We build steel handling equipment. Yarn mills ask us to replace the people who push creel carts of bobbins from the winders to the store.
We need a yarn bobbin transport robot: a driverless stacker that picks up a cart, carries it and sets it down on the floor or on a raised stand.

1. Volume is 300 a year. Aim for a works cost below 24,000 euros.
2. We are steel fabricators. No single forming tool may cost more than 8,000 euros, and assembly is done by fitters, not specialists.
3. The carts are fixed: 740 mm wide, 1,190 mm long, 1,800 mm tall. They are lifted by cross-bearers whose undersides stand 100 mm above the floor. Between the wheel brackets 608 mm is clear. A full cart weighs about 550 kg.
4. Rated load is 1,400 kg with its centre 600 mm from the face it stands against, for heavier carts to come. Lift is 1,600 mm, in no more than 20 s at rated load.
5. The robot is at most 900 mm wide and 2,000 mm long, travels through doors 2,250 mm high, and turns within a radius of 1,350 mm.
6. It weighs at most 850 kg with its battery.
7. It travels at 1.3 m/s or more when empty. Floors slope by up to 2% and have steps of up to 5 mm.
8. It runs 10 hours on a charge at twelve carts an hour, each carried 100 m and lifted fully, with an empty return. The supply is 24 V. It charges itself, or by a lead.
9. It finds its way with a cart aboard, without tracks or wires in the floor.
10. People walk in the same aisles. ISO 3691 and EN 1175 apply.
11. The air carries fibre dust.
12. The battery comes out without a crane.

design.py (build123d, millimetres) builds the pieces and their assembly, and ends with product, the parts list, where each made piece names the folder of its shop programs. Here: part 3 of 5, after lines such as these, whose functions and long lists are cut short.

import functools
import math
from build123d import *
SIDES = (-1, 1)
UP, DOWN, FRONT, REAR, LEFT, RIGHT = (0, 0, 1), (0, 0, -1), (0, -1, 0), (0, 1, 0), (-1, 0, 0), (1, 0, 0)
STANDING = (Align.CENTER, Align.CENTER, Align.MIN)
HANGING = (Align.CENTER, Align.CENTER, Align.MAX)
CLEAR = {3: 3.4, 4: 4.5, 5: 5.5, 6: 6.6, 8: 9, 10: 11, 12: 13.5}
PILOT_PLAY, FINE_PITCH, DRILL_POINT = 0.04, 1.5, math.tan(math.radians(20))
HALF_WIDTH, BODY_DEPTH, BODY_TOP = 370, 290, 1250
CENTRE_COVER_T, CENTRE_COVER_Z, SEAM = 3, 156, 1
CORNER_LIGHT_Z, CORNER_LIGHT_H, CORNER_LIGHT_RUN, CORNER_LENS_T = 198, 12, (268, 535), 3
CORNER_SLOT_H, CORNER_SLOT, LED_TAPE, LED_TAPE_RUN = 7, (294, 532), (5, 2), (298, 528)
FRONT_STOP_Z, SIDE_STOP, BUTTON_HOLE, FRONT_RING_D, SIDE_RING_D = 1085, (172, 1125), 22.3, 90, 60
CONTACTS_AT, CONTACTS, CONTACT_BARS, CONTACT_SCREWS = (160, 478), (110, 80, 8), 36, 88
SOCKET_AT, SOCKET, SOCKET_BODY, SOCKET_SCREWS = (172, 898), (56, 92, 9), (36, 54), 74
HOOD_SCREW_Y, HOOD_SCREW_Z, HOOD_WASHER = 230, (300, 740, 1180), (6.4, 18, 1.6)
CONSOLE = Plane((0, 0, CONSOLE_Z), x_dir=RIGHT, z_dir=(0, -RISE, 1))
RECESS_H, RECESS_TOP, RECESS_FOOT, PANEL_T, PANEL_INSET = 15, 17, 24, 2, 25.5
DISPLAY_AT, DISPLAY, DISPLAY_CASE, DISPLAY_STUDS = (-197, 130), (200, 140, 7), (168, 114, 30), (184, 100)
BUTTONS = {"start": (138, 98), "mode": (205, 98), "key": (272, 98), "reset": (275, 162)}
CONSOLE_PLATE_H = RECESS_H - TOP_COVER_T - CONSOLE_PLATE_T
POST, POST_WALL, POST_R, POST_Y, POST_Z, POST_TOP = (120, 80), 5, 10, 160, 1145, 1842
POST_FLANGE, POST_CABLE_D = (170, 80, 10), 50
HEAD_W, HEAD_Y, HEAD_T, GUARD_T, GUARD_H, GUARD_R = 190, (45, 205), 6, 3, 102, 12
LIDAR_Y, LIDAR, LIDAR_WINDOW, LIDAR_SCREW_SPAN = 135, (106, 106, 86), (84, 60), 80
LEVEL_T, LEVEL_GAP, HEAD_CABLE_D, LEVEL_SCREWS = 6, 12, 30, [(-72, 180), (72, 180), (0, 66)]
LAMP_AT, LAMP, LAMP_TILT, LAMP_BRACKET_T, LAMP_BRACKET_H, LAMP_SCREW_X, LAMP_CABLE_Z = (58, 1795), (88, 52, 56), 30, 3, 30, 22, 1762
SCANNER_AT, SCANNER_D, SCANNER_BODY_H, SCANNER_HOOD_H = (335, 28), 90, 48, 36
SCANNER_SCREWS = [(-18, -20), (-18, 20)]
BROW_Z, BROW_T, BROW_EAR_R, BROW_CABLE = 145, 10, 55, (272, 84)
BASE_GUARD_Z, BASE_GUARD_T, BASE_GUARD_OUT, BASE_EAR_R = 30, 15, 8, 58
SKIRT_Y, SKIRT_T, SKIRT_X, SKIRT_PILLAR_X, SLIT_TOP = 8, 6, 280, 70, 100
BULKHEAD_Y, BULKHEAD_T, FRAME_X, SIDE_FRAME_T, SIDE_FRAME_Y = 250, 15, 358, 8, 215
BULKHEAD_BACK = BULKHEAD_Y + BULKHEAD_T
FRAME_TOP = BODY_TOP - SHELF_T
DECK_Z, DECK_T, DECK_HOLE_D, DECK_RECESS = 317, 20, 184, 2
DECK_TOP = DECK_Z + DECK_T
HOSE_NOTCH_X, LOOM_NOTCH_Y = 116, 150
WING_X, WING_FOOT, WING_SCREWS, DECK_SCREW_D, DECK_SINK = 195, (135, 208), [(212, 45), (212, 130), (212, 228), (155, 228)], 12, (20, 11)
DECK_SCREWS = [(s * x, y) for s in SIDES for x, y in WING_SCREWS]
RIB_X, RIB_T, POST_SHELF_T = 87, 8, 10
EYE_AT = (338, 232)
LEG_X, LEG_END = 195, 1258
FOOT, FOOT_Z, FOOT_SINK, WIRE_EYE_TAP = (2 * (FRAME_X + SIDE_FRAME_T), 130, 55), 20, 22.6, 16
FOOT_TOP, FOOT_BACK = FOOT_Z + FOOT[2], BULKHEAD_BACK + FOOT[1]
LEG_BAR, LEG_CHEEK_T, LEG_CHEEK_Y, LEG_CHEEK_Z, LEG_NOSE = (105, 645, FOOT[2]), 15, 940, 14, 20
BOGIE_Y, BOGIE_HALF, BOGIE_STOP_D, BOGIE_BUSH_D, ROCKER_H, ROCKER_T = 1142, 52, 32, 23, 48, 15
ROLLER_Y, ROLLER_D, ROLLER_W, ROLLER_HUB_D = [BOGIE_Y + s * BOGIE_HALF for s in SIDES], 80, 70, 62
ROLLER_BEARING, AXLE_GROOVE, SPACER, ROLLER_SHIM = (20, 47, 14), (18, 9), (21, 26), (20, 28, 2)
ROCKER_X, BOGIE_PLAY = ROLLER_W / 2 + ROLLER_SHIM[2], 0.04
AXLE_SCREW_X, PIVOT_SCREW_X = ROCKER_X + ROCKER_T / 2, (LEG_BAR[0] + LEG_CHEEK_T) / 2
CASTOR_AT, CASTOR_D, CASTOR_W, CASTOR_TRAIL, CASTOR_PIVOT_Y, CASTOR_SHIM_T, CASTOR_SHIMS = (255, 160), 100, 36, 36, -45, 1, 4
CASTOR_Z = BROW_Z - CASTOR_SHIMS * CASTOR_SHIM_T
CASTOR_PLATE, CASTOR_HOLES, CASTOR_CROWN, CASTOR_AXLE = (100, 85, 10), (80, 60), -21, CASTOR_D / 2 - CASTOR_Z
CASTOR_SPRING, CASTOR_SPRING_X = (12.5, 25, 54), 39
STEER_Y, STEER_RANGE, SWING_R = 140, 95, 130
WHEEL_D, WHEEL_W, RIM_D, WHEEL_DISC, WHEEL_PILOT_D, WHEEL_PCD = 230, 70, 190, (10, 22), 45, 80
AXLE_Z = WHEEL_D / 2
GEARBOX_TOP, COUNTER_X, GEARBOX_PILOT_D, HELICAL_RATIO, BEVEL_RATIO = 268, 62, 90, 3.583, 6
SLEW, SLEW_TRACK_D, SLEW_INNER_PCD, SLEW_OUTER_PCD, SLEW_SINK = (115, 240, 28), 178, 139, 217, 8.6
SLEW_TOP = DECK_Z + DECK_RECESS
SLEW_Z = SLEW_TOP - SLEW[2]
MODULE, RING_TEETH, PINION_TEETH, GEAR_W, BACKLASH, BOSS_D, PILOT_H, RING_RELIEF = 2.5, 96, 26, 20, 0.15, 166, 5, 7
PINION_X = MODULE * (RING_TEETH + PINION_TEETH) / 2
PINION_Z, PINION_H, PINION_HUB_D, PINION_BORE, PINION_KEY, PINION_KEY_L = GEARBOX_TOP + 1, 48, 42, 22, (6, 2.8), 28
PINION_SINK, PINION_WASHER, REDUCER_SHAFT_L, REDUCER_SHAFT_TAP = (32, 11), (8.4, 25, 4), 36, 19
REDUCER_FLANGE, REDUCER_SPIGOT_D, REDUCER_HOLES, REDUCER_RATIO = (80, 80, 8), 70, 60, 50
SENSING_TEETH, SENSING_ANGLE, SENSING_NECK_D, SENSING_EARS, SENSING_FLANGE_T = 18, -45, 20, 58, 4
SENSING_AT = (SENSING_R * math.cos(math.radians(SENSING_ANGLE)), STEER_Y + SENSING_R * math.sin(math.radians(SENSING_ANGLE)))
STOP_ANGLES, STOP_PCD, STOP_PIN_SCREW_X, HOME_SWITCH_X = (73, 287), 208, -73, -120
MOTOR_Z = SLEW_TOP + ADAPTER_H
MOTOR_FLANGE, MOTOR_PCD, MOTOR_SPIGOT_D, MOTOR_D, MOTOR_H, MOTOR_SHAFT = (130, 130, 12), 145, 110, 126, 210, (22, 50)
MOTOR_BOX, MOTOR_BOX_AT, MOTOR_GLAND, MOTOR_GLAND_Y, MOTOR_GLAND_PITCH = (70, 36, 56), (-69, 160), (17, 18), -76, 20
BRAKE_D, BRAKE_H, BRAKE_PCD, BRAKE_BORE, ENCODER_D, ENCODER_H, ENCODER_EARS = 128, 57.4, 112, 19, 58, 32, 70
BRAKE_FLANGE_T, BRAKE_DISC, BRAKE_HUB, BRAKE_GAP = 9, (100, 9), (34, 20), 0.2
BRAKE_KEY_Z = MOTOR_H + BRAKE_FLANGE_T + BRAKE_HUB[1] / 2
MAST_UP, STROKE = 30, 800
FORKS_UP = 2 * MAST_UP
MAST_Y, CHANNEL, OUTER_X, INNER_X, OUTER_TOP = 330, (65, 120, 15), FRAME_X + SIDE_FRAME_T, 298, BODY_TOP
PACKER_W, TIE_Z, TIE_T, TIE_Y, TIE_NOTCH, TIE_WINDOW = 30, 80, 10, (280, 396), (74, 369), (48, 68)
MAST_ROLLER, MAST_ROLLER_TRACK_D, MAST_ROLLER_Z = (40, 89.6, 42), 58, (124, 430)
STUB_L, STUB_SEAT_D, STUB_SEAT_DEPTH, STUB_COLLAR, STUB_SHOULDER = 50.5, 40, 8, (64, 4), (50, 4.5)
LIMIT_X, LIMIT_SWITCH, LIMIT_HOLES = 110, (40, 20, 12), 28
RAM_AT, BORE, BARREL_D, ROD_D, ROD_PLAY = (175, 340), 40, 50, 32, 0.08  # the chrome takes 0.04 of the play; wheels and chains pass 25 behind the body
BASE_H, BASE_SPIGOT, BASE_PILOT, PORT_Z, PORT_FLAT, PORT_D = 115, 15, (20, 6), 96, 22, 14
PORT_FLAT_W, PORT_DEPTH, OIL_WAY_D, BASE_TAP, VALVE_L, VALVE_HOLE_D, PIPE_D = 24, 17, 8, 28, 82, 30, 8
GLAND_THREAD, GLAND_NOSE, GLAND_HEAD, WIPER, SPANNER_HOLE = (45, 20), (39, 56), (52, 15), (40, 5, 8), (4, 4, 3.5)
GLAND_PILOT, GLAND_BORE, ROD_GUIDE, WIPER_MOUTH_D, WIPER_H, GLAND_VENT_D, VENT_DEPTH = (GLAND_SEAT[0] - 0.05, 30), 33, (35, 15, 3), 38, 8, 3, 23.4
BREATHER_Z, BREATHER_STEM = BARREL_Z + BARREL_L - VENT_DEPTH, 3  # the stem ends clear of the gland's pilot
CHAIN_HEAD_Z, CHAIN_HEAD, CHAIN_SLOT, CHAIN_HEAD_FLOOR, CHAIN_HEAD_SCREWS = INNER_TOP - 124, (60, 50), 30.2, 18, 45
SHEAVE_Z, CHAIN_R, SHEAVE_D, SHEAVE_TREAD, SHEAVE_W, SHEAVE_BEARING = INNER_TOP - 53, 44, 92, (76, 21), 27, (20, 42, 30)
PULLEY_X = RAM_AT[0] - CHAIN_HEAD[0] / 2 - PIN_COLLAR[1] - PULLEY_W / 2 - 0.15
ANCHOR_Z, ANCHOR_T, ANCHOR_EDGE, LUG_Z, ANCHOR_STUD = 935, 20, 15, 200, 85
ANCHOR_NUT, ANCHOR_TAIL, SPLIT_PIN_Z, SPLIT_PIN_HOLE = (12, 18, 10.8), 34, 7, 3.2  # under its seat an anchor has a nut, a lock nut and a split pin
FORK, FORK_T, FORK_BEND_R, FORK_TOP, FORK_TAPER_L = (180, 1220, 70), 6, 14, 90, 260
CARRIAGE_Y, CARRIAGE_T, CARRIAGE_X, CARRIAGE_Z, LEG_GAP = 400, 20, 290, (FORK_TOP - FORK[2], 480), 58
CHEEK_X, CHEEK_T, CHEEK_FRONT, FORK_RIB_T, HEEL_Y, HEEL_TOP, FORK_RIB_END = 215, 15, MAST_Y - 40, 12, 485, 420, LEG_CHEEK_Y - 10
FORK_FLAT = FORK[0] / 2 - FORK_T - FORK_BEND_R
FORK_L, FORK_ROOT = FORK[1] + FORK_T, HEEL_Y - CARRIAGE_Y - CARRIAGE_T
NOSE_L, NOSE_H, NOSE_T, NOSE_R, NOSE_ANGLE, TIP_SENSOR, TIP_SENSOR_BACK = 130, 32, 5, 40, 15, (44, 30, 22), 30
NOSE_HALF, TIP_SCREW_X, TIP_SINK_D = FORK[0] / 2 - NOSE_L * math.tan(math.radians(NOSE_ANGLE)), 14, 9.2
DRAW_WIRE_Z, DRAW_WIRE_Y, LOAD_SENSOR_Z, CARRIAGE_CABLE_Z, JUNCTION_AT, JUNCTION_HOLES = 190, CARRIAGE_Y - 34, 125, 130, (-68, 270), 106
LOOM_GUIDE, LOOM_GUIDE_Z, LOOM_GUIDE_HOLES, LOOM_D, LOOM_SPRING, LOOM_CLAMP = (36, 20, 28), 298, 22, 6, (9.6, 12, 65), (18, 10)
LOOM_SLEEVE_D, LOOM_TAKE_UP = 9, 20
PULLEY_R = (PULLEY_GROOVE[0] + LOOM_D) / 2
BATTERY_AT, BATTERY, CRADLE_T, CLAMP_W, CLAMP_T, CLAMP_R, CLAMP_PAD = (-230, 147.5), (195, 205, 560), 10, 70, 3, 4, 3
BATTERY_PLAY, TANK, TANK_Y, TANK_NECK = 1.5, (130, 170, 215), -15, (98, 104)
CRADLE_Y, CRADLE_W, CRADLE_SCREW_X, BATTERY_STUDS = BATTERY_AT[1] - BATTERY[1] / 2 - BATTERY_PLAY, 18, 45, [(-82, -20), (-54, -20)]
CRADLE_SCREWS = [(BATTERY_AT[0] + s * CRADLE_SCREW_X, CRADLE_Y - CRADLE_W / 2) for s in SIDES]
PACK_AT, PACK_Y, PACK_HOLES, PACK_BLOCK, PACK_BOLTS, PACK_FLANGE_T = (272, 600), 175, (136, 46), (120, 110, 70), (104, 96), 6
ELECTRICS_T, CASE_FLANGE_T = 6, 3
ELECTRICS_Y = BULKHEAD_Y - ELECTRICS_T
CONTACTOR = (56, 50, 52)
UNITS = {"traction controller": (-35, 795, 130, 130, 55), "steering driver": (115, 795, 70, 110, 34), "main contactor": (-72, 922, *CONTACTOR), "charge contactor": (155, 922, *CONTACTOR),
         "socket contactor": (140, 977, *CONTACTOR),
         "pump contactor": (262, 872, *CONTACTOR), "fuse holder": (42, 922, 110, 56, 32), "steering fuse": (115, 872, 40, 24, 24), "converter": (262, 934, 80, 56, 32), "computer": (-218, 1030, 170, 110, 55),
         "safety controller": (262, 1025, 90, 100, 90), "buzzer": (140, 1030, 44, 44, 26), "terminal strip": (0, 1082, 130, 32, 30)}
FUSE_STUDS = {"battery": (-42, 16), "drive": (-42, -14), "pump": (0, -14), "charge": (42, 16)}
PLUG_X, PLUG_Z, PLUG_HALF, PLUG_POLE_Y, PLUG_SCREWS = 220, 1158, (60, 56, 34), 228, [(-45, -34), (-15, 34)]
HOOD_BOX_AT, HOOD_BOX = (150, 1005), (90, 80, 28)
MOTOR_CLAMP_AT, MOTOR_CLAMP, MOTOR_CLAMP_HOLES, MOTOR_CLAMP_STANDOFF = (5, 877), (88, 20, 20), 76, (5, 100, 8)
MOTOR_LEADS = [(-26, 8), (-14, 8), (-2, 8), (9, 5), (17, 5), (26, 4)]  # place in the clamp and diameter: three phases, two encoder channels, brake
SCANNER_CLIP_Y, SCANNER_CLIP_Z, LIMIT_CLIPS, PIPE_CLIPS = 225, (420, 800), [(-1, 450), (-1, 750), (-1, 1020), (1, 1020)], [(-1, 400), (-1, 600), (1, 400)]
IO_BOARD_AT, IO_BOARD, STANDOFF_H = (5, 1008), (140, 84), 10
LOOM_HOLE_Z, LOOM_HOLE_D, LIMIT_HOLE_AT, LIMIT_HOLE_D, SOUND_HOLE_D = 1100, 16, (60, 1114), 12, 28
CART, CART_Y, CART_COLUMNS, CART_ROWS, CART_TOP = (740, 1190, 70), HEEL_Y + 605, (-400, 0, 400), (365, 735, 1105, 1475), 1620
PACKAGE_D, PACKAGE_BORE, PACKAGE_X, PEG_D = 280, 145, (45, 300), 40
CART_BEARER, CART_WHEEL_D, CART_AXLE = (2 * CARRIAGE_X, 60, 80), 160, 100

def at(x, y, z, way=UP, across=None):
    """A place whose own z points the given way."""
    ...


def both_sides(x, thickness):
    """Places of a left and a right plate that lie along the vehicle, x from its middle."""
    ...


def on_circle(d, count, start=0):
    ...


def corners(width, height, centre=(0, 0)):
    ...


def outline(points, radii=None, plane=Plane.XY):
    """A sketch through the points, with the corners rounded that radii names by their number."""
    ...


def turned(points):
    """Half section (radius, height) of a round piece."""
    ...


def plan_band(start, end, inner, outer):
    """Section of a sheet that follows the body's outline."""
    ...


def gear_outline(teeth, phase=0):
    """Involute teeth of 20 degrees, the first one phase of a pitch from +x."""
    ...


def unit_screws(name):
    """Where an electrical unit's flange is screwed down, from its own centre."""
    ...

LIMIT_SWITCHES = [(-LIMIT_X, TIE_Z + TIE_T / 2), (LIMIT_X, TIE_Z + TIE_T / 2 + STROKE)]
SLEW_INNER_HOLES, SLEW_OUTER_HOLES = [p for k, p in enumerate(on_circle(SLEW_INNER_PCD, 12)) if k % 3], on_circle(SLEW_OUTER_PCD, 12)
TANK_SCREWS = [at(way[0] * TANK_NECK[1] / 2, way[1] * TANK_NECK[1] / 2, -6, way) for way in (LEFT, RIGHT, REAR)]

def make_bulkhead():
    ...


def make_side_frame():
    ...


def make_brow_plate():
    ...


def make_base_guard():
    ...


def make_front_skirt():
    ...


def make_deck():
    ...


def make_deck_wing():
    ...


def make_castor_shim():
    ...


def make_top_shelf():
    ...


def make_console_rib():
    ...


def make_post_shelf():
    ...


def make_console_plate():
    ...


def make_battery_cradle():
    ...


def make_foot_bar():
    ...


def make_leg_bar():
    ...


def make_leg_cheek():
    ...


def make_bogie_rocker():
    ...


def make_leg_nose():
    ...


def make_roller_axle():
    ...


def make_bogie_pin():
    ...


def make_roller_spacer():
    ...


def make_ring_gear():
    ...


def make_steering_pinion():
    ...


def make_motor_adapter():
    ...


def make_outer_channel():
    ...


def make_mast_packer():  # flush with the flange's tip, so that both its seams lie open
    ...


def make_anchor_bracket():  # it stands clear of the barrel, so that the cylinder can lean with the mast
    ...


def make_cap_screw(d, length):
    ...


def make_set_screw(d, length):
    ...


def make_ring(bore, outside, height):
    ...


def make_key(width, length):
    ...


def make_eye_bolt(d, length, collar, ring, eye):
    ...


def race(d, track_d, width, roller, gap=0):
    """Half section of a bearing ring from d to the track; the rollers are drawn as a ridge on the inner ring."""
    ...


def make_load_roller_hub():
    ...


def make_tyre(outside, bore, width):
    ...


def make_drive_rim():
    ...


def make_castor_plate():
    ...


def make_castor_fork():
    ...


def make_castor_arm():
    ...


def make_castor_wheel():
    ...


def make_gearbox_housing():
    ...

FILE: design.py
def make_gearbox_input():
    with BuildPart() as quill:
        revolve(turned([(0, 238.1), (13.5, 238.1), (13.5, 250), (19.5, 250), (19.5, 250.9), (18, 250.9), (18, MOTOR_Z - 8), (0, MOTOR_Z - 8)]), Axis.Z)
        with Locations((0, 0, MOTOR_Z)):
            Hole(MOTOR_SHAFT[0] / 2, MOTOR_SHAFT[1] + 2)
            Box(13.8, 6, MOTOR_SHAFT[1] + 2, align=(Align.MIN, Align.CENTER, Align.MAX), mode=Mode.SUBTRACT)
    return quill.part


def make_gearbox_countershaft():
    with BuildPart() as shaft:
        revolve(turned([(0, 160.5), (7, 160.5), (10, 176), (9, 176), (9, 238.1), (48, 238.1), (48, 249.5), (12, 249.5), (12, 250.9), (0, 250.9)]), Axis.Z)
    return shaft.part


def make_gearbox_output():
    near, far = WHEEL_DISC
    pilot_r = (WHEEL_PILOT_D - PILOT_PLAY) / 2
    section = [(0, near + 2), (pilot_r, near + 2), (pilot_r, far), (52, far), (52, 36), (22, 36), (22, 37.9), (20, 37.9), (20, 50.1), (23, 50.1), (23, 70), (44, 70), (60, 73), (60, 82),
               (16, 86), (16, 87.9), (12.5, 87.9), (12.5, 102), (0, 102)]
    with BuildPart() as shaft:
        revolve(turned(section), Axis.Z)
        with Locations(*[(x, y, 36) for x, y in on_circle(WHEEL_PCD, 5)]):
            Hole(12 / 2, 36 - far)
    return shaft.part


def make_traction_motor_housing():
    r = MOTOR_D / 2
    with BuildPart() as housing:
        with BuildSketch():
            RectangleRounded(*MOTOR_FLANGE[:2], 12)
            with Locations(*on_circle(MOTOR_PCD, 4, 45)):
                Circle(CLEAR[8] / 2, mode=Mode.SUBTRACT)
        extrude(amount=MOTOR_FLANGE[2])
        Cylinder(r, MOTOR_H, align=STANDING)
        Cylinder((MOTOR_SPIGOT_D - PILOT_PLAY) / 2, 4, align=HANGING)
        with Locations((0, *MOTOR_BOX_AT)):
            Box(*MOTOR_BOX)  # terminal box
        with Locations((0, MOTOR_GLAND_Y, MOTOR_BOX_AT[1] + MOTOR_BOX[2] / 2)), GridLocations(MOTOR_GLAND_PITCH, 0, 3, 1):
            Cylinder(MOTOR_GLAND[0] / 2, MOTOR_GLAND[1], align=STANDING)  # glands that grip the three cores
        room = [(0, -4), (14, -4), (14, 4), (26, 4), (26, 19), (r - 7, 19), (r - 7, MOTOR_H - 21), (26, MOTOR_H - 21), (26, MOTOR_H - 6), (14, MOTOR_H - 6), (14, MOTOR_H), (0, MOTOR_H)]
        revolve(turned(room), Axis.Z, mode=Mode.SUBTRACT)
        with Locations(*[(x, y, MOTOR_H) for x, y in on_circle(BRAKE_PCD, 3, 90)]):
            Hole(6 / 2, 15)
    return housing.part


def make_traction_stator():
    half = [(33.5, 55), (37, 55), (37, 76), (52, 76), (52, 55), (MOTOR_D / 2 - 7, 55)]
    with BuildPart() as stator:
        revolve(turned(half + [(x, -z) for x, z in reversed(half)]), Axis.Z)
    return stator.part


def make_traction_rotor():
    (d, reach), middle, top = MOTOR_SHAFT, MOTOR_H / 2, MOTOR_H + BRAKE_H
    section = [(0, -reach), (d / 2, -reach), (d / 2, -4), (12.5, -4), (12.5, 19.1), (16, 19.1), (16, middle - 55), (33, middle - 55), (33, middle + 55), (16, middle + 55), (16, MOTOR_H - 21.1),
               (12.5, MOTOR_H - 21.1), (12.5, MOTOR_H), (BRAKE_BORE / 2, MOTOR_H), (BRAKE_BORE / 2, BRAKE_KEY_Z + 13), (5, BRAKE_KEY_Z + 13), (5, top + 20), (0, top + 20)]
    with BuildPart() as rotor:
        revolve(turned(section), Axis.Z)
        for x, z, length in ((d / 2 - 3.5, -reach + 22, 32), (BRAKE_BORE / 2 - 3.5, BRAKE_KEY_Z, BRAKE_HUB[1])):
            with BuildSketch(Plane.YZ.offset(x)):
                with Locations((0, z)):
                    SlotOverall(length, 6, rotation=90)
            extrude(amount=6, mode=Mode.SUBTRACT)
    return rotor.part


def make_brake_flange():  # the disc's steel counter face, which keeps it off the motor's aluminium
    with BuildPart() as flange:
        Cylinder(BRAKE_D / 2, BRAKE_FLANGE_T, align=STANDING)
        with Locations(*on_circle(BRAKE_PCD, 3, 90)):
            Hole(3.2)
        Hole(BRAKE_HUB[0] / 2 + 0.5)
    return flange.part


def make_brake_body():
    armature = BRAKE_FLANGE_T + BRAKE_DISC[1] + BRAKE_GAP
    with BuildPart() as brake:
        with Locations((0, 0, armature)):
            Cylinder(BRAKE_D / 2, BRAKE_H - armature, align=STANDING)
        chamfer(brake.edges().group_by(Axis.Z)[-1], 1.3)
        with Locations(*[(x, y, BRAKE_FLANGE_T) for x, y in on_circle(BRAKE_PCD, 3, 90)]):
            Cylinder(5, armature, align=STANDING)
            Hole(3.2)
        Hole(BRAKE_HUB[0] / 2 + 0.1)
        with Locations(*[(s * ENCODER_EARS / 2, 0, BRAKE_H) for s in SIDES]):
            Hole(4 / 2, 10)
    return brake.part


def make_brake_disc():
    with BuildPart() as disc:
        with Locations((0, 0, BRAKE_FLANGE_T + BRAKE_GAP / 2)):
            Cylinder(BRAKE_DISC[0] / 2, BRAKE_DISC[1], align=STANDING)
            Cylinder(BRAKE_HUB[0] / 2, BRAKE_HUB[1], align=STANDING)
        Hole(BRAKE_BORE / 2)
        Box(BRAKE_BORE / 2 + 2.8, 6, BRAKE_H, align=(Align.MIN, Align.CENTER, Align.MIN), mode=Mode.SUBTRACT)
    return disc.part


def make_traction_encoder():
    with BuildPart() as encoder:
        with BuildSketch():
            SlotCenterToCenter(ENCODER_EARS, 14)
        extrude(amount=2)
        Cylinder(ENCODER_D / 2, ENCODER_H, align=STANDING)
        fillet(encoder.edges().group_by(Axis.Z)[-1], 2)
        Cylinder(5.04, 22, align=STANDING, mode=Mode.SUBTRACT)
        with GridLocations(ENCODER_EARS, 0, 2, 1):
            Hole(CLEAR[4] / 2)
    return encoder.part


def make_slewing_outer_ring():
    with BuildPart() as ring:
        revolve(race(SLEW[1], SLEW_TRACK_D, SLEW[2], 7.9, 0.04), Axis.Z)
        with Locations(*[at(x, y, -SLEW[2] / 2, DOWN) for x, y in SLEW_OUTER_HOLES]):
            CounterBoreHole(CLEAR[8] / 2, 7, SLEW_SINK)
    return ring.part


def make_slewing_inner_ring():
    with BuildPart() as ring:
        revolve(race(SLEW[0], SLEW_TRACK_D, SLEW[2], 7.9), Axis.Z)
        with PolarLocations(SLEW_INNER_PCD / 2, 12):
            Hole(CLEAR[8] / 2)
    return ring.part


def make_steering_motor_housing():
    with BuildPart() as housing:
        with BuildSketch():
            RectangleRounded(*REDUCER_FLANGE[:2], 6)
            with GridLocations(REDUCER_HOLES, REDUCER_HOLES, 2, 2):
                Circle(CLEAR[6] / 2, mode=Mode.SUBTRACT)
        extrude(amount=REDUCER_FLANGE[2])
        Cylinder((REDUCER_SPIGOT_D - PILOT_PLAY) / 2, 17, align=HANGING)
        with BuildSketch():
            Circle(REDUCER_FLANGE[0] / 2 - 0.5)
            with GridLocations(REDUCER_HOLES, REDUCER_HOLES, 2, 2):
                Circle(6, mode=Mode.SUBTRACT)
        extrude(amount=70)
        with BuildSketch(Plane.XY.offset(70)):
            RectangleRounded(60, 60, 12, rotation=45)
        extrude(amount=125)
        with Locations((0, 0, 195)):
            Cylinder(27, 28, align=STANDING)  # absolute encoder
        room = [(0, -17), (17.54, -17), (17.54, 6), (31, 6), (31, 60), (5.04, 60), (5.04, 85), (26, 85), (26, 175), (5.04, 175), (5.04, 205), (0, 205)]
        revolve(turned(room), Axis.Z, mode=Mode.SUBTRACT)
    return housing.part


def make_steering_rotor():
    with BuildPart() as rotor:
        revolve(turned([(0, 34), (7, 34), (7, 59.9), (5, 59.9), (5, 85.1), (9, 85.1), (9, 100), (15, 100), (15, 160), (9, 160), (9, 174.9), (5, 174.9), (5, 203), (0, 203)]), Axis.Z)
    return rotor.part

def make_steering_output():
    r, shoulder = PINION_BORE / 2 - 0.01, PINION_Z + PINION_H - DECK_TOP
    tip = shoulder - REDUCER_SHAFT_L
    with BuildPart() as shaft:
        revolve(turned([(0, tip), (r, tip), (r, shoulder), (17.5, shoulder), (17.5, 6.1), (30, 6.1), (30, 59.9), (7.5, 59.9), (7.5, 33.5), (0, 33.5)]), Axis.Z)
        with BuildSketch(Plane.YZ.offset(PINION_BORE / 2 - 3.5)):
            with Locations((0, tip + REDUCER_SHAFT_L / 2)):
                SlotOverall(PINION_KEY_L, PINION_KEY[0], rotation=90)
        extrude(amount=6, mode=Mode.SUBTRACT)
        with Locations(at(0, 0, tip, DOWN)):
            Hole(8 / 2, REDUCER_SHAFT_TAP)  # centre hole, DIN 332 DR M8
    return shaft.part


def make_steering_encoder():
    neck = DECK_TOP - PINION_Z - GEAR_W - 0.1
    with BuildPart() as encoder:
        with BuildSketch():
            SlotCenterToCenter(SENSING_EARS, 14)
        extrude(amount=SENSING_FLANGE_T)
        Cylinder(21, 48, align=STANDING)
        fillet(encoder.edges().group_by(Axis.Z)[-1], 2)
        Cylinder(SENSING_NECK_D / 2, neck, align=HANGING)
        revolve(turned([(0, -neck), (5.04, -neck), (5.04, 8), (12, 8), (12, 14), (0, 14)]), Axis.Z, mode=Mode.SUBTRACT)
        with GridLocations(SENSING_EARS, 0, 2, 1):
            Hole(CLEAR[4] / 2)
    return encoder.part


def make_encoder_pinion():
    top = DECK_TOP - PINION_Z
    with BuildPart() as pinion:
        extrude(gear_outline(SENSING_TEETH, 0.5), GEAR_W, dir=UP)
        revolve(turned([(0, GEAR_W), (5, GEAR_W), (5, top + 8.1), (11, top + 8.1), (11, top + 13), (0, top + 13)]), Axis.Z)
    return pinion.part


# ---- Hydraulics and chains

def make_u_cup(bore, outside, height):
    r, wide, flare = bore / 2, (outside - bore) / 2, 0.4  # the lips are drawn free: they press by their flare
    with BuildPart() as seal:
        revolve(turned([(r - flare, 0), (r + 0.3 * wide, 0), (r + wide / 2, height / 2), (r + 0.7 * wide, 0), (r + wide + flare, 0), (r + wide, height / 2), (r + wide, height), (r, height), (r, height / 2)]), Axis.Z)
    return seal.part


def make_rod_wiper():  # its lip stands out of the gland, and is drawn free
    r, (d, width, _) = (ROD_D - ROD_PLAY) / 2, WIPER
    with BuildPart() as wiper:
        revolve(turned([(r + 0.5, 0), (d / 2, 0), (d / 2, width), (WIPER_MOUTH_D / 2 - 0.2, width), (r + 1, WIPER_H), (r - 0.3, WIPER_H), (r + 0.5, width - 1)]), Axis.Z)
    return wiper.part


def make_burst_valve():
    with BuildPart() as valve:
        with Locations((0, 0, -12)):
            Cylinder(PORT_D / 2, VALVE_L + 12, align=STANDING)
        for flats, start, end in ((19, 0, 48), (17, VALVE_L - 15, VALVE_L)):  # body, and union nut 8L to ISO 8434-1
            with BuildSketch(Plane.XY.offset(start)):
                RegularPolygon(flats / 2, 6, major_radius=False)
            extrude(amount=end - start)
        Hole(3)
    return valve.part


def make_breather():
    with BuildPart() as breather:
        with BuildSketch():
            RegularPolygon(8 / 2, 6, major_radius=False)
        extrude(amount=4)
        Cylinder(5 / 2, BREATHER_STEM, align=HANGING)
        Hole(1.2)
    return breather.part


def make_chain_anchor():
    with BuildPart() as anchor:
        Cylinder(12 / 2, ANCHOR_STUD, align=HANGING)
        Box(20, 16, 34, align=STANDING)
        with Locations((0, 0, 14)):
            with GridLocations(8.6, 0, 2, 1):
                Box(4.3, 16, 20, align=STANDING, mode=Mode.SUBTRACT)
        with Locations(at(0, 0, 26, RIGHT)):
            Cylinder(2.5, 24)
        with Locations(at(0, 0, SPLIT_PIN_Z - ANCHOR_STUD, RIGHT)):
            Hole(SPLIT_PIN_HOLE / 2)
    return anchor.part


def make_guide_ring(bore, outside, width):
    with BuildPart() as ring:
        add(make_ring(bore, outside, width))
        Box(BORE, 2, BORE, align=(Align.MIN, Align.CENTER, Align.CENTER), mode=Mode.SUBTRACT)
    return ring.part


def make_pump_block():
    (width, depth, height), reach = PACK_BLOCK, BULKHEAD_Y - PACK_Y
    with BuildPart() as block:
        Box(*PACK_BLOCK)
        with Locations((0, 0, -height / 2)):
            Cylinder(TANK_NECK[0] / 2, 16, align=HANGING)  # spigot for the tank, with its O-ring
            with Locations(*TANK_SCREWS):
                Hole(5 / 2, 16)
        with Locations((0, reach, 0)):
            Box(width, reach, height, align=(Align.CENTER, Align.MAX, Align.CENTER))
            Box(PACK_HOLES[0] + 20, 12, height, align=(Align.CENTER, Align.MAX, Align.CENTER))
        with Locations(*[at(x, reach, z, REAR) for x, z in corners(*PACK_HOLES)]):
            Hole(CLEAR[8] / 2, 12)
        with Locations(*[(x, y, height / 2) for x, y in corners(*PACK_BOLTS)]):
            Hole(6 / 2, 14)
        with Locations(*[at(-width / 2, y, 0, LEFT) for y in (-12, 24)]):
            Cylinder(9, 16, align=STANDING)  # pressure ports
        with Locations(at(-15, -depth / 2, 0, FRONT)):
            Cylinder(18, 52, align=STANDING)  # lowering valve
        with Locations(at(28, -depth / 2, 0, FRONT)):
            Cylinder(11, 26, align=STANDING)  # relief valve
    return block.part


def make_pump_motor():
    with BuildPart() as motor:
        Cylinder(57, 200, align=STANDING)
        fillet(motor.edges().group_by(Axis.Z)[-1], 8)
        with BuildSketch():
            RectangleRounded(*PACK_BLOCK[:2], 6)
            with GridLocations(*PACK_BOLTS, 2, 2):
                Circle(CLEAR[6] / 2, mode=Mode.SUBTRACT)
        extrude(amount=PACK_FLANGE_T)
        with Locations((-74, 0, 130)):
            Box(40, 52, 70)  # start contactor
        with Locations((-74, -13, 165), (-74, 13, 165), (-25, -30, 200)):
            Cylinder(4, 12, align=STANDING)  # the contactor's two studs, and the motor's minus stud
        with Locations((-66, 13, 171)):
            Box(28, 14, 3)  # strap from the contactor to the motor's plus
    return motor.part


def make_oil_tank():
    width, depth, height = TANK
    front = TANK_Y - depth / 2
    with BuildPart() as tank:
        with Locations((0, TANK_Y, -12)):
            Box(width, depth, height - 12, align=HANGING)
        fillet(tank.edges(), 10)
        with BuildSketch():
            RectangleRounded(TANK_NECK[1], TANK_NECK[1], 30)
        extrude(amount=-14)
        with Locations((0, front + 20, -14)):
            Cylinder(14, 22, align=STANDING)  # filler cap with breather
        with BuildSketch(Plane.XY.offset(-16)):
            with Locations((0, TANK_Y)):
                RectangleRounded(width - 8, depth - 8, 8)
        extrude(amount=20 - height, mode=Mode.SUBTRACT)
        Cylinder(TANK_NECK[0] / 2, 20, align=HANGING, mode=Mode.SUBTRACT)
        with Locations(*TANK_SCREWS):
            Hole(CLEAR[5] / 2, 8)
    return tank.part


# ---- Supply, controls and sensors

def make_battery():
    with BuildPart() as battery:
        Box(*BATTERY, align=STANDING)
        fillet(battery.edges().filter_by(Axis.Z), 5)
        with Locations(*[(x, y, BATTERY[2]) for x, y in BATTERY_STUDS]):
            Cylinder(9, 16, align=STANDING)  # terminals under their caps
        with Locations(*[at(0, -BATTERY[1] / 2, z, FRONT) for z in (120, 440)]):
            Box(110, 70, 30, align=HANGING, mode=Mode.SUBTRACT)
            Box(110, 14, 8, align=HANGING)  # sunk handles, by which it is drawn onto a trolley
        with Locations((68, 45, BATTERY[2])):
            Box(22, 22, 12, align=STANDING)  # CAN socket of the cell management
    return battery.part


def make_clamp_pad():
    with BuildPart() as pad:
        Box(CLAMP_W - 10, BATTERY[1] - 40, CLAMP_PAD, align=STANDING)
    return pad.part


def flanged_case(name):
    width, height, depth = UNITS[name][2:]
    with BuildPart() as case:
        with BuildSketch():
            RectangleRounded(width + 24, height, 3)
            with Locations(*unit_screws(name)):
                Circle(CLEAR[4] / 2, mode=Mode.SUBTRACT)
        extrude(amount=CASE_FLANGE_T)
        Box(width, height - 2, depth, align=STANDING)
        fillet(case.edges().group_by(Axis.Z)[-1], 2.5)
    return case.part


def make_traction_controller():
    depth = UNITS["traction controller"][4]
    with BuildPart() as unit:
        add(flanged_case("traction controller"))
        with Locations(*[(x, -42, depth) for x in (-24, 0, 24)], (-40, 42, depth), (-10, 42, depth)):
            Cylinder(7, 12, align=STANDING)  # U, V, W, B+ and B-
        with Locations((35, 20, depth)):
            Box(40, 44, 10, align=STANDING)  # 35-way signal socket
    return unit.part


def make_steering_driver():
    with BuildPart() as unit:
        add(flanged_case("steering driver"))
        with Locations((0, 0, UNITS["steering driver"][4])):
            with GridLocations(0, 76, 1, 2):
                Box(52, 14, 10, align=STANDING)
    return unit.part


def make_contactor():
    with BuildPart() as unit:
        add(flanged_case("main contactor"))
        with Locations((0, 0, CONTACTOR[2])):
            with GridLocations(30, 0, 2, 1):
                Cylinder(6, 12, align=STANDING)
    return unit.part


def make_fuse_holder():
    with BuildPart() as unit:
        add(flanged_case("fuse holder"))
        with Locations((0, 0, UNITS["fuse holder"][4])), Locations(*FUSE_STUDS.values()):
            Cylinder(6, 12, align=STANDING)
    return unit.part


def make_steering_fuse():
    with BuildPart() as unit:
        add(flanged_case("steering fuse"))
        with Locations((0, 0, UNITS["steering fuse"][4])), GridLocations(30, 0, 2, 1):
            Cylinder(2.5, 8, align=STANDING)
    return unit.part


def make_terminal_strip():
    height, depth = UNITS["terminal strip"][3:]
    with BuildPart() as unit:
        add(flanged_case("terminal strip"))
        with Locations((0, 0, depth)), GridLocations(11, 0, 10, 1):
            Box(1, height, 8, mode=Mode.SUBTRACT)
    return unit.part


def make_fixed_socket():
    length, width, depth = PLUG_HALF
    with BuildPart() as socket:
        Box(length, width, depth, align=(Align.MAX, Align.CENTER, Align.MIN))
        Box(length, width + 24, CASE_FLANGE_T, align=(Align.MAX, Align.CENTER, Align.MIN))
        with Locations((0, 0, depth / 2)):
            Box(40, width - 8, depth - 8, mode=Mode.SUBTRACT)
        with Locations(*PLUG_SCREWS):
            Hole(CLEAR[5] / 2)
    return socket.part


def make_loose_plug():
    length, width, depth = PLUG_HALF
    with BuildPart() as plug:
        with Locations((0, 0, depth / 2)):
            Box(length, width, depth - 2, align=(Align.MIN, Align.CENTER, Align.CENTER))
            Box(38, width - 8, depth - 8)
        with Locations((length - 8, 0, depth - 1)):
            Box(8, width, 22, align=STANDING)  # grip
    return plug.part


def make_motor_cable_clamp():
    with BuildPart() as clamp:
        Box(*MOTOR_CLAMP, align=STANDING)
        with GridLocations(MOTOR_CLAMP_HOLES, 0, 2, 1):
            Hole(CLEAR[5] / 2)
        for x, d in MOTOR_LEADS:
            with Locations(at(x, 0, MOTOR_CLAMP[2] / 2, REAR)):
                Hole(d / 2)
    return clamp.part


def make_hood_box():
    with BuildPart() as box:
        Box(*HOOD_BOX, align=STANDING)
        fillet(box.edges().filter_by(Axis.Z), 4)
    return box.part


def make_elbow_gland():
    reach, radius = RAM_AT[1] - PULLEY_R - BULKHEAD_BACK, 3.5 * LOOM_D
    with BuildPart() as gland:
        Cylinder(LOOM_HOLE_D / 2, 10, align=HANGING)
        with BuildSketch():
            RegularPolygon(20 / 2, 6, major_radius=False)
        extrude(amount=reach - radius)
        Hole(LOOM_D / 2 + 1)
        with BuildSketch(Plane.XY.offset(reach - radius)):
            Circle(7)
            Circle(LOOM_D / 2 + 1, mode=Mode.SUBTRACT)
        revolve(axis=Axis((0, radius, reach - radius), LEFT), revolution_arc=90)
        with Locations(at(0, radius, reach, REAR)):
            Cylinder(9, 12, align=STANDING)  # cap nut, which grips the cable
            Cylinder(LOOM_D / 2, 12, align=STANDING, mode=Mode.SUBTRACT)
    return gland.part


def make_converter():
    with BuildPart() as unit:
        add(flanged_case("converter"))
        with Locations((0, 0, UNITS["converter"][4])):
            with GridLocations(9, 0, 7, 1):
                Box(4, 60, 12, mode=Mode.SUBTRACT)
    return unit.part


def make_computer():
    width, height, depth = UNITS["computer"][2:]
    with BuildPart() as unit:
        add(flanged_case("computer"))
        with Locations((0, 0, depth)):
            with GridLocations(10, 0, 15, 1):
                Box(5, height, 16, mode=Mode.SUBTRACT)
        with Locations((0, height / 2, 24)):
            with GridLocations(26, 0, 6, 1):
                Box(18, 8, 16)  # Ethernet, CAN and supply sockets
    return unit.part


def make_safety_controller():
    with BuildPart() as unit:
        add(flanged_case("safety controller"))
        with Locations((0, 0, UNITS["safety controller"][4])):
            with GridLocations(21, 35, 4, 3):
                Box(18, 14, 8, align=STANDING)
    return unit.part


def make_buzzer():
    with BuildPart() as unit:
        add(flanged_case("buzzer"))
        with Locations(at(0, 0, 0, DOWN)):
            with PolarLocations(10, 6):
                Hole(2.5, 4)
    return unit.part


def make_proximity_switch():
    with BuildPart() as switch:
        Box(*LIMIT_SWITCH, align=STANDING)
        with Locations(*[(s * LIMIT_HOLES / 2, 0, LIMIT_SWITCH[2]) for s in SIDES]):
            CounterBoreHole(CLEAR[4] / 2, 4, 4)
    return switch.part


def make_draw_wire_encoder():
    reach = CARRIAGE_Y - DRAW_WIRE_Y
    with BuildPart() as unit:
        with Locations((0, -25)):
            Box(96, 18, 4, align=STANDING)
        Box(60, 68, 56, align=STANDING)
        with Locations(at(30, 0, 30, RIGHT)):
            Cylinder(20, 26, align=STANDING)
        with Locations(at(0, -34, reach, FRONT)):
            Cylinder(5, 8, align=STANDING)
        with Locations((-40, -25), (40, -25)):
            Hole(CLEAR[5] / 2)
    return unit.part


def make_load_sensor():  # its face lies just behind the heel plates'
    with BuildPart() as sensor:
        Box(62, 30, 4, align=STANDING)
        Box(34, 30, 70, align=STANDING)
        with GridLocations(48, 0, 2, 1):
            Hole(CLEAR[5] / 2)
    return sensor.part


def make_junction_box():
    with BuildPart() as box:
        Box(JUNCTION_HOLES + 14, 30, 4, align=STANDING)
        Box(90, 36, 22, align=STANDING)
        with GridLocations(JUNCTION_HOLES, 0, 2, 1):
            Hole(CLEAR[5] / 2)
        with Locations(*[at(x, -18, 11, FRONT) for x in (-33, -11, 11, 33)]):
            Cylinder(6, 10, align=STANDING)  # M12 sockets
    return box.part


def make_loom_guide():
    with BuildPart() as guide:
        Box(*LOOM_GUIDE, align=STANDING)
        with GridLocations(LOOM_GUIDE_HOLES, 0, 2, 1):
            Hole(CLEAR[5] / 2)
        with Locations(at(0, 0, CARRIAGE_Y - RAM_AT[1] - PULLEY_R, REAR)):
            Hole((LOOM_SLEEVE_D + PILOT_PLAY) / 2)
    return guide.part


def make_loom_clamp():  # its collar grips the cable; its sleeve guides the spring and slides in the block
    length = LOOM_SPRING[2] + LOOM_GUIDE[1] + LOOM_TAKE_UP
    with BuildPart() as clamp:
        Cylinder(LOOM_CLAMP[0] / 2, LOOM_CLAMP[1], align=HANGING)
        Cylinder(LOOM_SLEEVE_D / 2, length, align=STANDING)
        with Locations((0, 0, length)):
            Cylinder(LOOM_SPRING[1] / 2, 2, align=STANDING)
        Hole(LOOM_D / 2)
    return clamp.part


def make_tip_sensor():
    with BuildPart() as sensor:
        Box(*TIP_SENSOR, align=HANGING)
        with Locations(at(0, TIP_SENSOR[1] / 2, -13, REAR)):
            Cylinder(5.5, 2, align=STANDING)
        with GridLocations(2 * TIP_SCREW_X, 0, 2, 1):
            Hole(4 / 2, 9)
    return sensor.part


def make_scanner_body():
    r = SCANNER_D / 2
    with BuildPart() as body:
        Cylinder(r, SCANNER_BODY_H, align=HANGING)
        chamfer(body.edges().group_by(Axis.Z)[0], 3)
        with Locations((r - 6, 0, -14)):
            Box(20, 60, 28, align=(Align.MIN, Align.CENTER, Align.MAX), mode=Mode.SUBTRACT)
        with Locations(*SCANNER_SCREWS):
            Hole(5 / 2, 9)
    return body.part


def make_scanner_window():
    with BuildPart() as hood:
        Cone(28, 39, SCANNER_HOOD_H, align=HANGING)
        fillet(hood.edges().group_by(Axis.Z)[0], 6)
    return hood.part


def make_scanner_display():
    with BuildPart() as display:
        Box(40, 24, 2, align=STANDING)
    return display.part


def make_lidar_base():
    with BuildPart() as base:
        with BuildSketch():
            RectangleRounded(*LIDAR[:2], 14)
        extrude(amount=LIDAR[2])
        chamfer(base.edges().group_by(Axis.Z)[-1], 7)
        with Locations(at(0, -LIDAR[1] / 2, 46, FRONT)):
            Box(64, 26, 3, mode=Mode.SUBTRACT)
            with GridLocations(22, 0, 2, 1):
                Cylinder(6, 4)  # keys
        with Locations(*[at(x, y, 0, DOWN) for x, y in corners(LIDAR_SCREW_SPAN, LIDAR_SCREW_SPAN)]):
            Hole(5 / 2, 9)
    return base.part


def make_lidar_window():
    with BuildPart() as window:
        Cylinder(LIDAR_WINDOW[0] / 2, LIDAR_WINDOW[1] - 5, align=STANDING)
    return window.part


def make_lidar_cap():
    with BuildPart() as cap:
        Cylinder(LIDAR_WINDOW[0] / 2 + 1, 5, align=STANDING)
        fillet(cap.edges().group_by(Axis.Z)[-1], 2.5)
    return cap.part


def make_lamp_housing():
    width, height, depth = LAMP
    with BuildPart() as lamp:
        with BuildSketch():
            RectangleRounded(width, height, 18)
        extrude(amount=depth / 2, both=True)
        fillet(lamp.edges().group_by(Axis.Z)[0], 10)
        with Locations((0, 0, -depth / 2)):
            with GridLocations(10, 0, 6, 1):
                Box(4, height, 16, mode=Mode.SUBTRACT)
        with BuildSketch(Plane.XY.offset(depth / 2)):
            RectangleRounded(width - 10, height - 10, 14)
        extrude(amount=-3, mode=Mode.SUBTRACT)
        with Locations(at(width / 2, 0, 0, RIGHT), at(-width / 2, 0, 0, LEFT)):
            Hole(6 / 2, 11)
    return lamp.part


def make_lamp_lens():
    with BuildPart() as lens:
        with BuildSketch():
            RectangleRounded(LAMP[0] - 10, LAMP[1] - 10, 14)
        extrude(amount=5)
        fillet(lens.edges().group_by(Axis.Z)[-1], 1.8)
    return lens.part


def make_aerial():
    with BuildPart() as aerial:
        Cylinder(10, 24, align=STANDING)
        fillet(aerial.edges().group_by(Axis.Z)[-1], 5)
        Cylinder(8 / 2, 8, align=HANGING)
    return aerial.part


def make_led_tape():
    with BuildPart() as tape:
        extrude(plan_band(*LED_TAPE_RUN, 0, LED_TAPE[1]), LED_TAPE[0] / 2, both=True)
    return tape.part


def make_display_case():
    with BuildPart() as display:
        with BuildSketch():
            RectangleRounded(*DISPLAY[:2], 6)
        extrude(amount=DISPLAY[2])
        chamfer(display.edges().group_by(Axis.Z)[-1], 2)
        with Locations((0, 4, DISPLAY[2])):
            Box(158, 96, 1, align=HANGING, mode=Mode.SUBTRACT)
        with BuildSketch():
            RectangleRounded(*DISPLAY_CASE[:2], 3)
        extrude(amount=-DISPLAY_CASE[2])
        with GridLocations(*DISPLAY_STUDS, 2, 2):
            Cylinder(4 / 2, 9, align=HANGING)
    return display.part


def make_display_glass():
    with BuildPart() as glass:
        Box(158, 96, 1, align=HANGING)
    return glass.part


def switch_body(collar_h):
    """Collar, M22 barrel and contact end of a panel switch."""
    return turned([(0, -44), (10, -44), (10, -16), (11, -16), (11, 0), (14.75, 0), (14.75, collar_h - 1), (13.75, collar_h), (0, collar_h)])


def make_stop_button_body():
    with BuildPart() as body:
        revolve(switch_body(11), Axis.Z)
    return body.part


def make_stop_button_head():
    with BuildPart() as head:
        revolve(outline([(0, 11), (9, 11), (9, 17), (20, 17), (20, 32), (0, 32)], {3: 1.5, 4: 9}, Plane.XZ), Axis.Z)
    return head.part


def make_push_button():
    with BuildPart() as button:
        revolve(switch_body(9), Axis.Z)
        Cylinder(11, 12, align=STANDING)
    return button.part


def make_selector_switch():
    with BuildPart() as switch:
        revolve(switch_body(11), Axis.Z)
        with BuildSketch():
            SlotOverall(27, 8, rotation=60)
        extrude(amount=26)
    return switch.part


def make_key_switch():
    with BuildPart() as switch:
        revolve(switch_body(14), Axis.Z)
        Box(2.5, 8, 22, align=STANDING)
        with Locations(at(0, 0, 31, RIGHT)):
            Cylinder(11, 2.5)
    return switch.part


def make_contact_block():
    with BuildPart() as block:
        with BuildSketch():
            RectangleRounded(*CONTACTS[:2], 8)
        extrude(amount=CONTACTS[2])
        with GridLocations(0, CONTACT_BARS, 1, 2):
            Cylinder(8, 8, align=HANGING)
            Hole(CLEAR[8] / 2)
        with Locations(*[at(s * CONTACT_SCREWS / 2, 0, 0, DOWN) for s in SIDES]):
            Hole(5 / 2, 7)
    return block.part


def make_contact_bar():
    with BuildPart() as bar:
        with BuildSketch():
            RectangleRounded(CONTACTS[0] - 22, 17, 4)
        extrude(amount=2)
        Cylinder(8 / 2, CONTACTS[2] + 18, align=HANGING)
    return bar.part


def make_charge_socket():
    with BuildPart() as socket:
        with BuildSketch():
            RectangleRounded(*SOCKET[:2], 8)
        extrude(amount=SOCKET[2])
        with BuildSketch():
            RectangleRounded(*SOCKET_BODY, 3)
        extrude(amount=-28)
        with Locations((0, 0, SOCKET[2])):
            with GridLocations(0, 24, 1, 2):
                Box(24, 16, 22, align=HANGING, mode=Mode.SUBTRACT)
            with GridLocations(7, 0, 4, 1):
                Hole(2, 18)  # pilot contacts
        with Locations(*[at(0, s * SOCKET_SCREWS / 2, 0, DOWN) for s in SIDES]):
            Hole(5 / 2, 7)
    return socket.part


# ---- The load

def make_creel_cart():
    width, length, height = CART
    with BuildPart() as cart:
        with BuildSketch():
            Rectangle(width, length)
            with GridLocations(width / 2 - 20, length / 3 - 20, 2, 3):
                Rectangle(width / 2 - 100, length / 3 - 80, mode=Mode.SUBTRACT)
        extrude(amount=height)
        with Locations(*[(0, y) for y in CART_COLUMNS]):
            Box(60, 60, CART_TOP, align=STANDING)
        with Locations((0, 0, CART_TOP)):
            Box(60, CART_COLUMNS[-1] - CART_COLUMNS[0] + 60, 50, align=HANGING)
        with Locations(*[at(0, y, z + (PACKAGE_BORE - PEG_D) / 2, RIGHT) for y in CART_COLUMNS for z in CART_ROWS]):
            Cylinder(PEG_D / 2, 2 * PACKAGE_X[1] - 20)
        with GridLocations(0, (length - CART_BEARER[1]) / 2, 1, 3):
            Box(*CART_BEARER, align=HANGING)  # the forks lift it by these
        for x, y in corners(width - 70, length - 220):
            with Locations((x, y)):
                Box(62, 90, CART_AXLE + 10, align=HANGING)
            with Locations(at(x, y, -CART_AXLE, RIGHT)):
                Cylinder(CART_WHEEL_D / 2, 42)
    return cart.part


def make_yarn_package():
    with BuildPart() as package:
        Cylinder(PACKAGE_D / 2, PACKAGE_X[1] - PACKAGE_X[0], align=STANDING)
        fillet(package.edges().filter_by(GeomType.CIRCLE), 14)
        Hole(PACKAGE_BORE / 2)
    return package.part


if __name__ == "__main__":
    MAST, FORKS, DRIVE = Pos(Z=MAST_UP), Pos(Z=FORKS_UP), Pos(Y=STEER_Y)
    ON_CONSOLE, MOTOR, STEERING = CONSOLE.location, DRIVE * Pos(Z=MOTOR_Z), DRIVE * Pos(PINION_X, 0, DECK_TOP)
    ON_PANEL = ON_CONSOLE * Pos(Z=RECESS_H + PANEL_T)
    OUTWARD = {-1: LEFT, 1: RIGHT}
    LEVEL_Z = POST_TOP + HEAD_T + LEVEL_GAP

    def facing_front(y):
        """Place of a plate that stands across the vehicle, its back at y."""
        return Plane.XZ.offset(-y).location

    def on_electrics(name):
        return facing_front(ELECTRICS_Y) * Pos(*UNITS[name][:2])

    def on_side(side, spot, out=0):
        return at(side * (HALF_WIDTH + out), *spot, OUTWARD[side], (0, side, 0))

    axle = at(0, STEER_Y, AXLE_Z, RIGHT)
    rollers = [at(s * LEG_X, y, ROLLER_D / 2, RIGHT) for s in SIDES for y in ROLLER_Y]
    roller_bearings = [p * Pos(Z=z) for p in rollers for z in (-ROLLER_W / 2, ROLLER_W / 2 - ROLLER_BEARING[2])]
    bogies = [at(s * LEG_X, BOGIE_Y, ROLLER_D / 2, RIGHT) for s in SIDES]
    rockers = [p * Pos(Z=z) for p in bogies for z in (-ROCKER_X - ROCKER_T, ROCKER_X)]
    castors = [Pos(s * CASTOR_AT[0], CASTOR_AT[1], CASTOR_Z) for s in SIDES]
    castor_springs = [p * Pos(s * CASTOR_SPRING_X, CASTOR_TRAIL, CASTOR_CROWN - CASTOR_SPRING[2]) for p in castors for s in SIDES]
    castor_axles = [p * at(0, CASTOR_TRAIL, CASTOR_AXLE, RIGHT) for p in castors]
    stubs = [lift * at(s * x, MAST_Y, z, OUTWARD[s]) for lift, x in ((MAST, INNER_X), (FORKS, CHEEK_X + CHEEK_T)) for s in SIDES for z in MAST_ROLLER_Z]
    mast_rollers = [p * Pos(Z=STUB_SHOULDER[1] + MAST_ROLLER[2] / 2) for p in stubs]
    rams = [Pos(s * RAM_AT[0], RAM_AT[1]) for s in SIDES]
    sheaves = [MAST * at(s * RAM_AT[0], RAM_AT[1], SHEAVE_Z, OUTWARD[s]) for s in SIDES]
    pins = [p * Pos(Z=-CHAIN_HEAD[0] / 2) for p in sheaves]
    pulleys = [p * Pos(Z=PULLEY_X - RAM_AT[0]) for p in sheaves]
    anchor_seats = [p * Pos(0, -CHAIN_R, ANCHOR_Z) for p in rams] + [FORKS * p * Pos(0, CHAIN_R, LUG_Z) for p in rams]
    anchors = [p * Pos(Z=ANCHOR_STUD - ANCHOR_TAIL) for p in anchor_seats]
    forks = [FORKS * Pos(s * LEG_X, HEEL_Y, FORK_TOP) for s in SIDES]
    ribs = [FORKS * Pos(X=s * LEG_X) * p for s in SIDES for p in both_sides(FORK_FLAT - FORK_RIB_T, FORK_RIB_T)]
    loom_guides = [FORKS * at(s * PULLEY_X, CARRIAGE_Y, LOOM_GUIDE_Z, FRONT) for s in SIDES]
    loom_springs = [FORKS * Pos(s * PULLEY_X, RAM_AT[1] + PULLEY_R, LOOM_GUIDE_Z - LOOM_GUIDE[1] / 2 - LOOM_SPRING[2]) for s in SIDES]
    pinion, sensing = DRIVE * Pos(PINION_X, 0, PINION_Z), Pos(*SENSING_AT, DECK_TOP)
    plugs = [at(s * PLUG_X, BULKHEAD_Y, PLUG_Z, FRONT, OUTWARD[s]) for s in SIDES]
    motor_clamp = facing_front(ELECTRICS_Y) * Pos(*MOTOR_CLAMP_AT, MOTOR_CLAMP_STANDOFF[1])
    limit_clips = [at(s * LIMIT_X, BULKHEAD_BACK, z, REAR, OUTWARD[-s]) for s, z in LIMIT_CLIPS]
    pipe_clips = [at(s * HOSE_NOTCH_X, BULKHEAD_Y, z, FRONT, OUTWARD[-s]) for s, z in PIPE_CLIPS]
    scanner_clips = [at(s * FRAME_X, SCANNER_CLIP_Y, z, OUTWARD[-s]) for s in SIDES for z in SCANNER_CLIP_Z]
    tips = [p * Pos(0, FORK_L - TIP_SENSOR_BACK, -FORK_T) for p in forks]
    limits = [at(x, BULKHEAD_BACK, z, REAR) for x, z in LIMIT_SWITCHES] + [DRIVE * at(HOME_SWITCH_X, 0, DECK_TOP, UP, REAR)]
    draw_wire, load_sensor = FORKS * at(0, CARRIAGE_Y, DRAW_WIRE_Z, FRONT), FORKS * at(0, CARRIAGE_Y + CARRIAGE_T, LOAD_SENSOR_Z, REAR)
    junction = FORKS * facing_front(CARRIAGE_Y) * Pos(*JUNCTION_AT)
    pack = Pos(PACK_AT[0], PACK_Y, PACK_AT[1])
    io_board = facing_front(ELECTRICS_Y) * Pos(*IO_BOARD_AT)
    lidar = Pos(0, LIDAR_Y, LEVEL_Z + LEVEL_T)
    lamp = at(0, *LAMP_AT, FRONT) * Rot(X=LAMP_TILT)
    stop_buttons = [at(0, -CENTRE_COVER_T - 1, FRONT_STOP_Z, FRONT)] + [on_side(s, SIDE_STOP, 1) for s in SIDES]
    buttons = {name: ON_PANEL * Pos(*spot) for name, spot in BUTTONS.items()}
    display, contacts, socket = ON_PANEL * Pos(*DISPLAY_AT), on_side(-1, CONTACTS_AT), on_side(1, SOCKET_AT)
    hood_seats = [on_side(s, (HOOD_SCREW_Y, z)) for s in SIDES for z in HOOD_SCREW_Z]
    corner_lights = [Pos(Z=CORNER_LIGHT_Z) * Rot(Y=90 - 90 * s) for s in SIDES]
    cart = FORKS * Pos(0, CART_Y, FORK_TOP + CART_BEARER[2])
    packages = [cart * at(s * PACKAGE_X[0], y, z, OUTWARD[s]) for s in SIDES for y in CART_COLUMNS for z in CART_ROWS]
    flip = Rot(X=180)

    def each(piece, places):
        return [place * piece for place in places]

    assembly = Compound(children=[
        facing_front(BULKHEAD_BACK) * make_bulkhead(),  # Bulkhead-1
        *each(make_side_frame(), both_sides(FRAME_X, SIDE_FRAME_T)),  # Side frame
        Pos(Z=BASE_GUARD_Z) * make_base_guard(),  # Base guard-1
        Pos(Z=BROW_Z) * make_brow_plate(),  # Brow plate-1
        facing_front(SKIRT_Y) * make_front_skirt(),  # Front skirt-1
        Pos(Z=DECK_Z) * make_deck(),  # Deck-1
        *each(make_deck_wing(), [Pos(Z=DECK_Z - DECK_T / 2) * Rot(Y=90 - 90 * s) for s in SIDES]),  # Deck wing
        *each(make_cap_screw(10, 25), [Pos(x, y, DECK_TOP - DECK_SINK[1]) for x, y in DECK_SCREWS]),  # Deck screw, thread lock
        Pos(Z=FRAME_TOP) * make_top_shelf(),  # Top shelf-1
        *each(make_console_rib(), both_sides(RIB_X, RIB_T)),  # Console rib
        Pos(Z=POST_Z - POST_FLANGE[2] - POST_SHELF_T) * make_post_shelf(),  # Post shelf-1
        ON_CONSOLE * Pos(Z=CONSOLE_PLATE_H) * make_console_plate(),  # Console plate-1
        Pos(BATTERY_AT[0], CRADLE_Y, DECK_TOP) * make_battery_cradle(),  # Battery cradle-1
        *each(make_cap_screw(6, 25), [Pos(x, y, DECK_TOP + CRADLE_T) for x, y in CRADLE_SCREWS]),  # Cradle screw

        Pos(Z=FOOT_Z) * make_foot_bar(),  # Foot bar-1
        *each(make_leg_bar(), [Pos(s * LEG_X, FOOT_BACK, FOOT_Z) for s in SIDES]),  # Leg bar
        *each(make_leg_cheek(), [Pos(X=s * LEG_X) * p for s in SIDES for p in both_sides(LEG_BAR[0] / 2, LEG_CHEEK_T)]),  # Leg cheek
        *each(make_leg_nose(), [Pos(s * LEG_X, LEG_END - LEG_NOSE / 2, ROLLER_D / 2 + 7) for s in SIDES]),  # Leg nose
        *each(make_mast_packer(), [Pos(s * (OUTER_X - CHANNEL[0] + PACKER_W / 2), BULKHEAD_BACK, FOOT_TOP + 8) for s in SIDES]),  # Mast packer
        *each(make_outer_channel(), [at(s * OUTER_X, MAST_Y, FOOT_TOP, UP, (0, s, 0)) for s in SIDES]),  # Outer channel
        *each(make_anchor_bracket(), [p * Pos(Z=ANCHOR_Z) for p in rams]),  # Anchor bracket
        *each(make_eye_bolt(12, 20.5, 30, 54, 30), [Pos(s * EYE_AT[0], EYE_AT[1], BODY_TOP) for s in SIDES]),  # Lifting eye

        *each(make_load_roller_hub(), rollers),  # Load roller hub
        *each(make_tyre(ROLLER_D, ROLLER_HUB_D, ROLLER_W), rollers),  # Load roller tyre
        *each(make_ring(20, 28.6, 14), roller_bearings),  # Roller bearing inner ring
        *each(make_ring(29.2, 47, 14), roller_bearings),  # Roller bearing outer ring
        *each(make_roller_spacer(), rollers),  # Roller spacer
        *each(make_ring(*ROLLER_SHIM), [p * Pos(Z=z) for p in rollers for z in (-ROLLER_W / 2 - ROLLER_SHIM[2], ROLLER_W / 2)]),  # Roller shim
        *each(make_roller_axle(), rollers),  # Roller axle
        *each(make_bogie_rocker(), rockers),  # Bogie rocker
        *each(make_ring(ROLLER_BEARING[0], BOGIE_BUSH_D, ROCKER_T), rockers),  # Bogie bush
        *each(make_bogie_pin(), bogies),  # Bogie pin
        *each(make_set_screw(8, 12), [Pos(p.position) * Pos(s * x, 0, AXLE_GROOVE[0] / 2 + 12) for places, x in ((rollers, AXLE_SCREW_X), (bogies, PIVOT_SCREW_X)) for p in places for s in SIDES]),  # Axle set screw, thread lock
        *each(make_castor_plate(), castors),  # Castor plate
        *each(make_castor_fork(), castors),  # Castor fork
        *each(make_castor_arm(), castors),  # Castor arm
        *each(make_ring(*CASTOR_SPRING), castor_springs),  # Castor spring
        *each(make_castor_wheel(), castor_axles),  # Castor wheel
        *each(make_castor_shim(), [p * Pos(Z=k * CASTOR_SHIM_T) for p in castors for k in range(CASTOR_SHIMS)]),  # Castor shim
        *each(make_cap_screw(8, 25), [p * Pos(x, y, BROW_Z + BROW_T - CASTOR_Z) for p in castors for x, y in corners(*CASTOR_HOLES)]),  # Castor screw

        DRIVE * Pos(Z=SLEW_Z + SLEW[2] / 2) * make_slewing_outer_ring(),  # Slewing bearing outer ring-1
        DRIVE * Pos(Z=SLEW_Z + SLEW[2] / 2) * make_slewing_inner_ring(),  # Slewing bearing inner ring-1
        *each(make_cap_screw(8, 35), [DRIVE * at(x, y, SLEW_Z + SLEW_SINK, DOWN) for x, y in SLEW_OUTER_HOLES]),  # Slewing bearing screw
        STEERING * make_steering_motor_housing(),  # Steering motor housing-1
        STEERING * Pos(Z=95) * make_ring(31, 52, 70),  # Steering stator-1
        STEERING * make_steering_rotor(),  # Steering rotor-1
        STEERING * make_steering_output(),  # Steering reducer output-1
        *each(make_cap_screw(6, 25), [STEERING * Pos(x, y, REDUCER_FLANGE[2]) for x, y in corners(REDUCER_HOLES, REDUCER_HOLES)]),  # Steering motor screw
        pinion * at(PINION_BORE / 2 - 3.5, 0, PINION_H - REDUCER_SHAFT_L / 2, RIGHT, UP) * make_key(PINION_KEY[0], PINION_KEY_L),  # Pinion key-1
        pinion * make_steering_pinion(),  # Steering pinion-1
        pinion * Pos(Z=PINION_SINK[1] - PINION_WASHER[2]) * make_ring(*PINION_WASHER),  # Pinion washer-1
        pinion * at(0, 0, PINION_SINK[1] - PINION_WASHER[2], DOWN) * make_cap_screw(8, 20),  # Pinion screw, thread lock-1
        sensing * make_steering_encoder(),  # Steering encoder-1
        Pos(*SENSING_AT, PINION_Z) * Rot(Z=SENSING_ANGLE) * make_encoder_pinion(),  # Encoder pinion-1
        *each(make_cap_screw(4, 16), [sensing * Pos(s * SENSING_EARS / 2, 0, SENSING_FLANGE_T) for s in SIDES]),  # Steering encoder screw
        DRIVE * Pos(Z=GEARBOX_TOP) * make_ring_gear(),  # Ring gear-1
        DRIVE * make_gearbox_housing(),  # Gearbox housing-1
        DRIVE * make_gearbox_input(),  # Gearbox input-1
        DRIVE * Pos(X=COUNTER_X) * make_gearbox_countershaft(),  # Gearbox countershaft-1
        axle * make_gearbox_output(),  # Gearbox output-1
        axle * Pos(Z=38) * make_ring(40.06, 68, 12),  # Gearbox wheel bearing-1
        axle * Pos(Z=88) * make_ring(25.06, 52, 15),  # Gearbox end bearing-1
        axle * make_drive_rim(),  # Drive wheel rim-1
        axle * make_tyre(WHEEL_D, RIM_D, WHEEL_W),  # Drive tyre-1
        *each(make_cap_screw(12, 25), [axle * at(x, y, WHEEL_DISC[0], DOWN) for x, y in on_circle(WHEEL_PCD, 5)]),  # Wheel screw, thread lock
        DRIVE * Pos(Z=SLEW_TOP) * make_motor_adapter(),  # Motor adapter-1
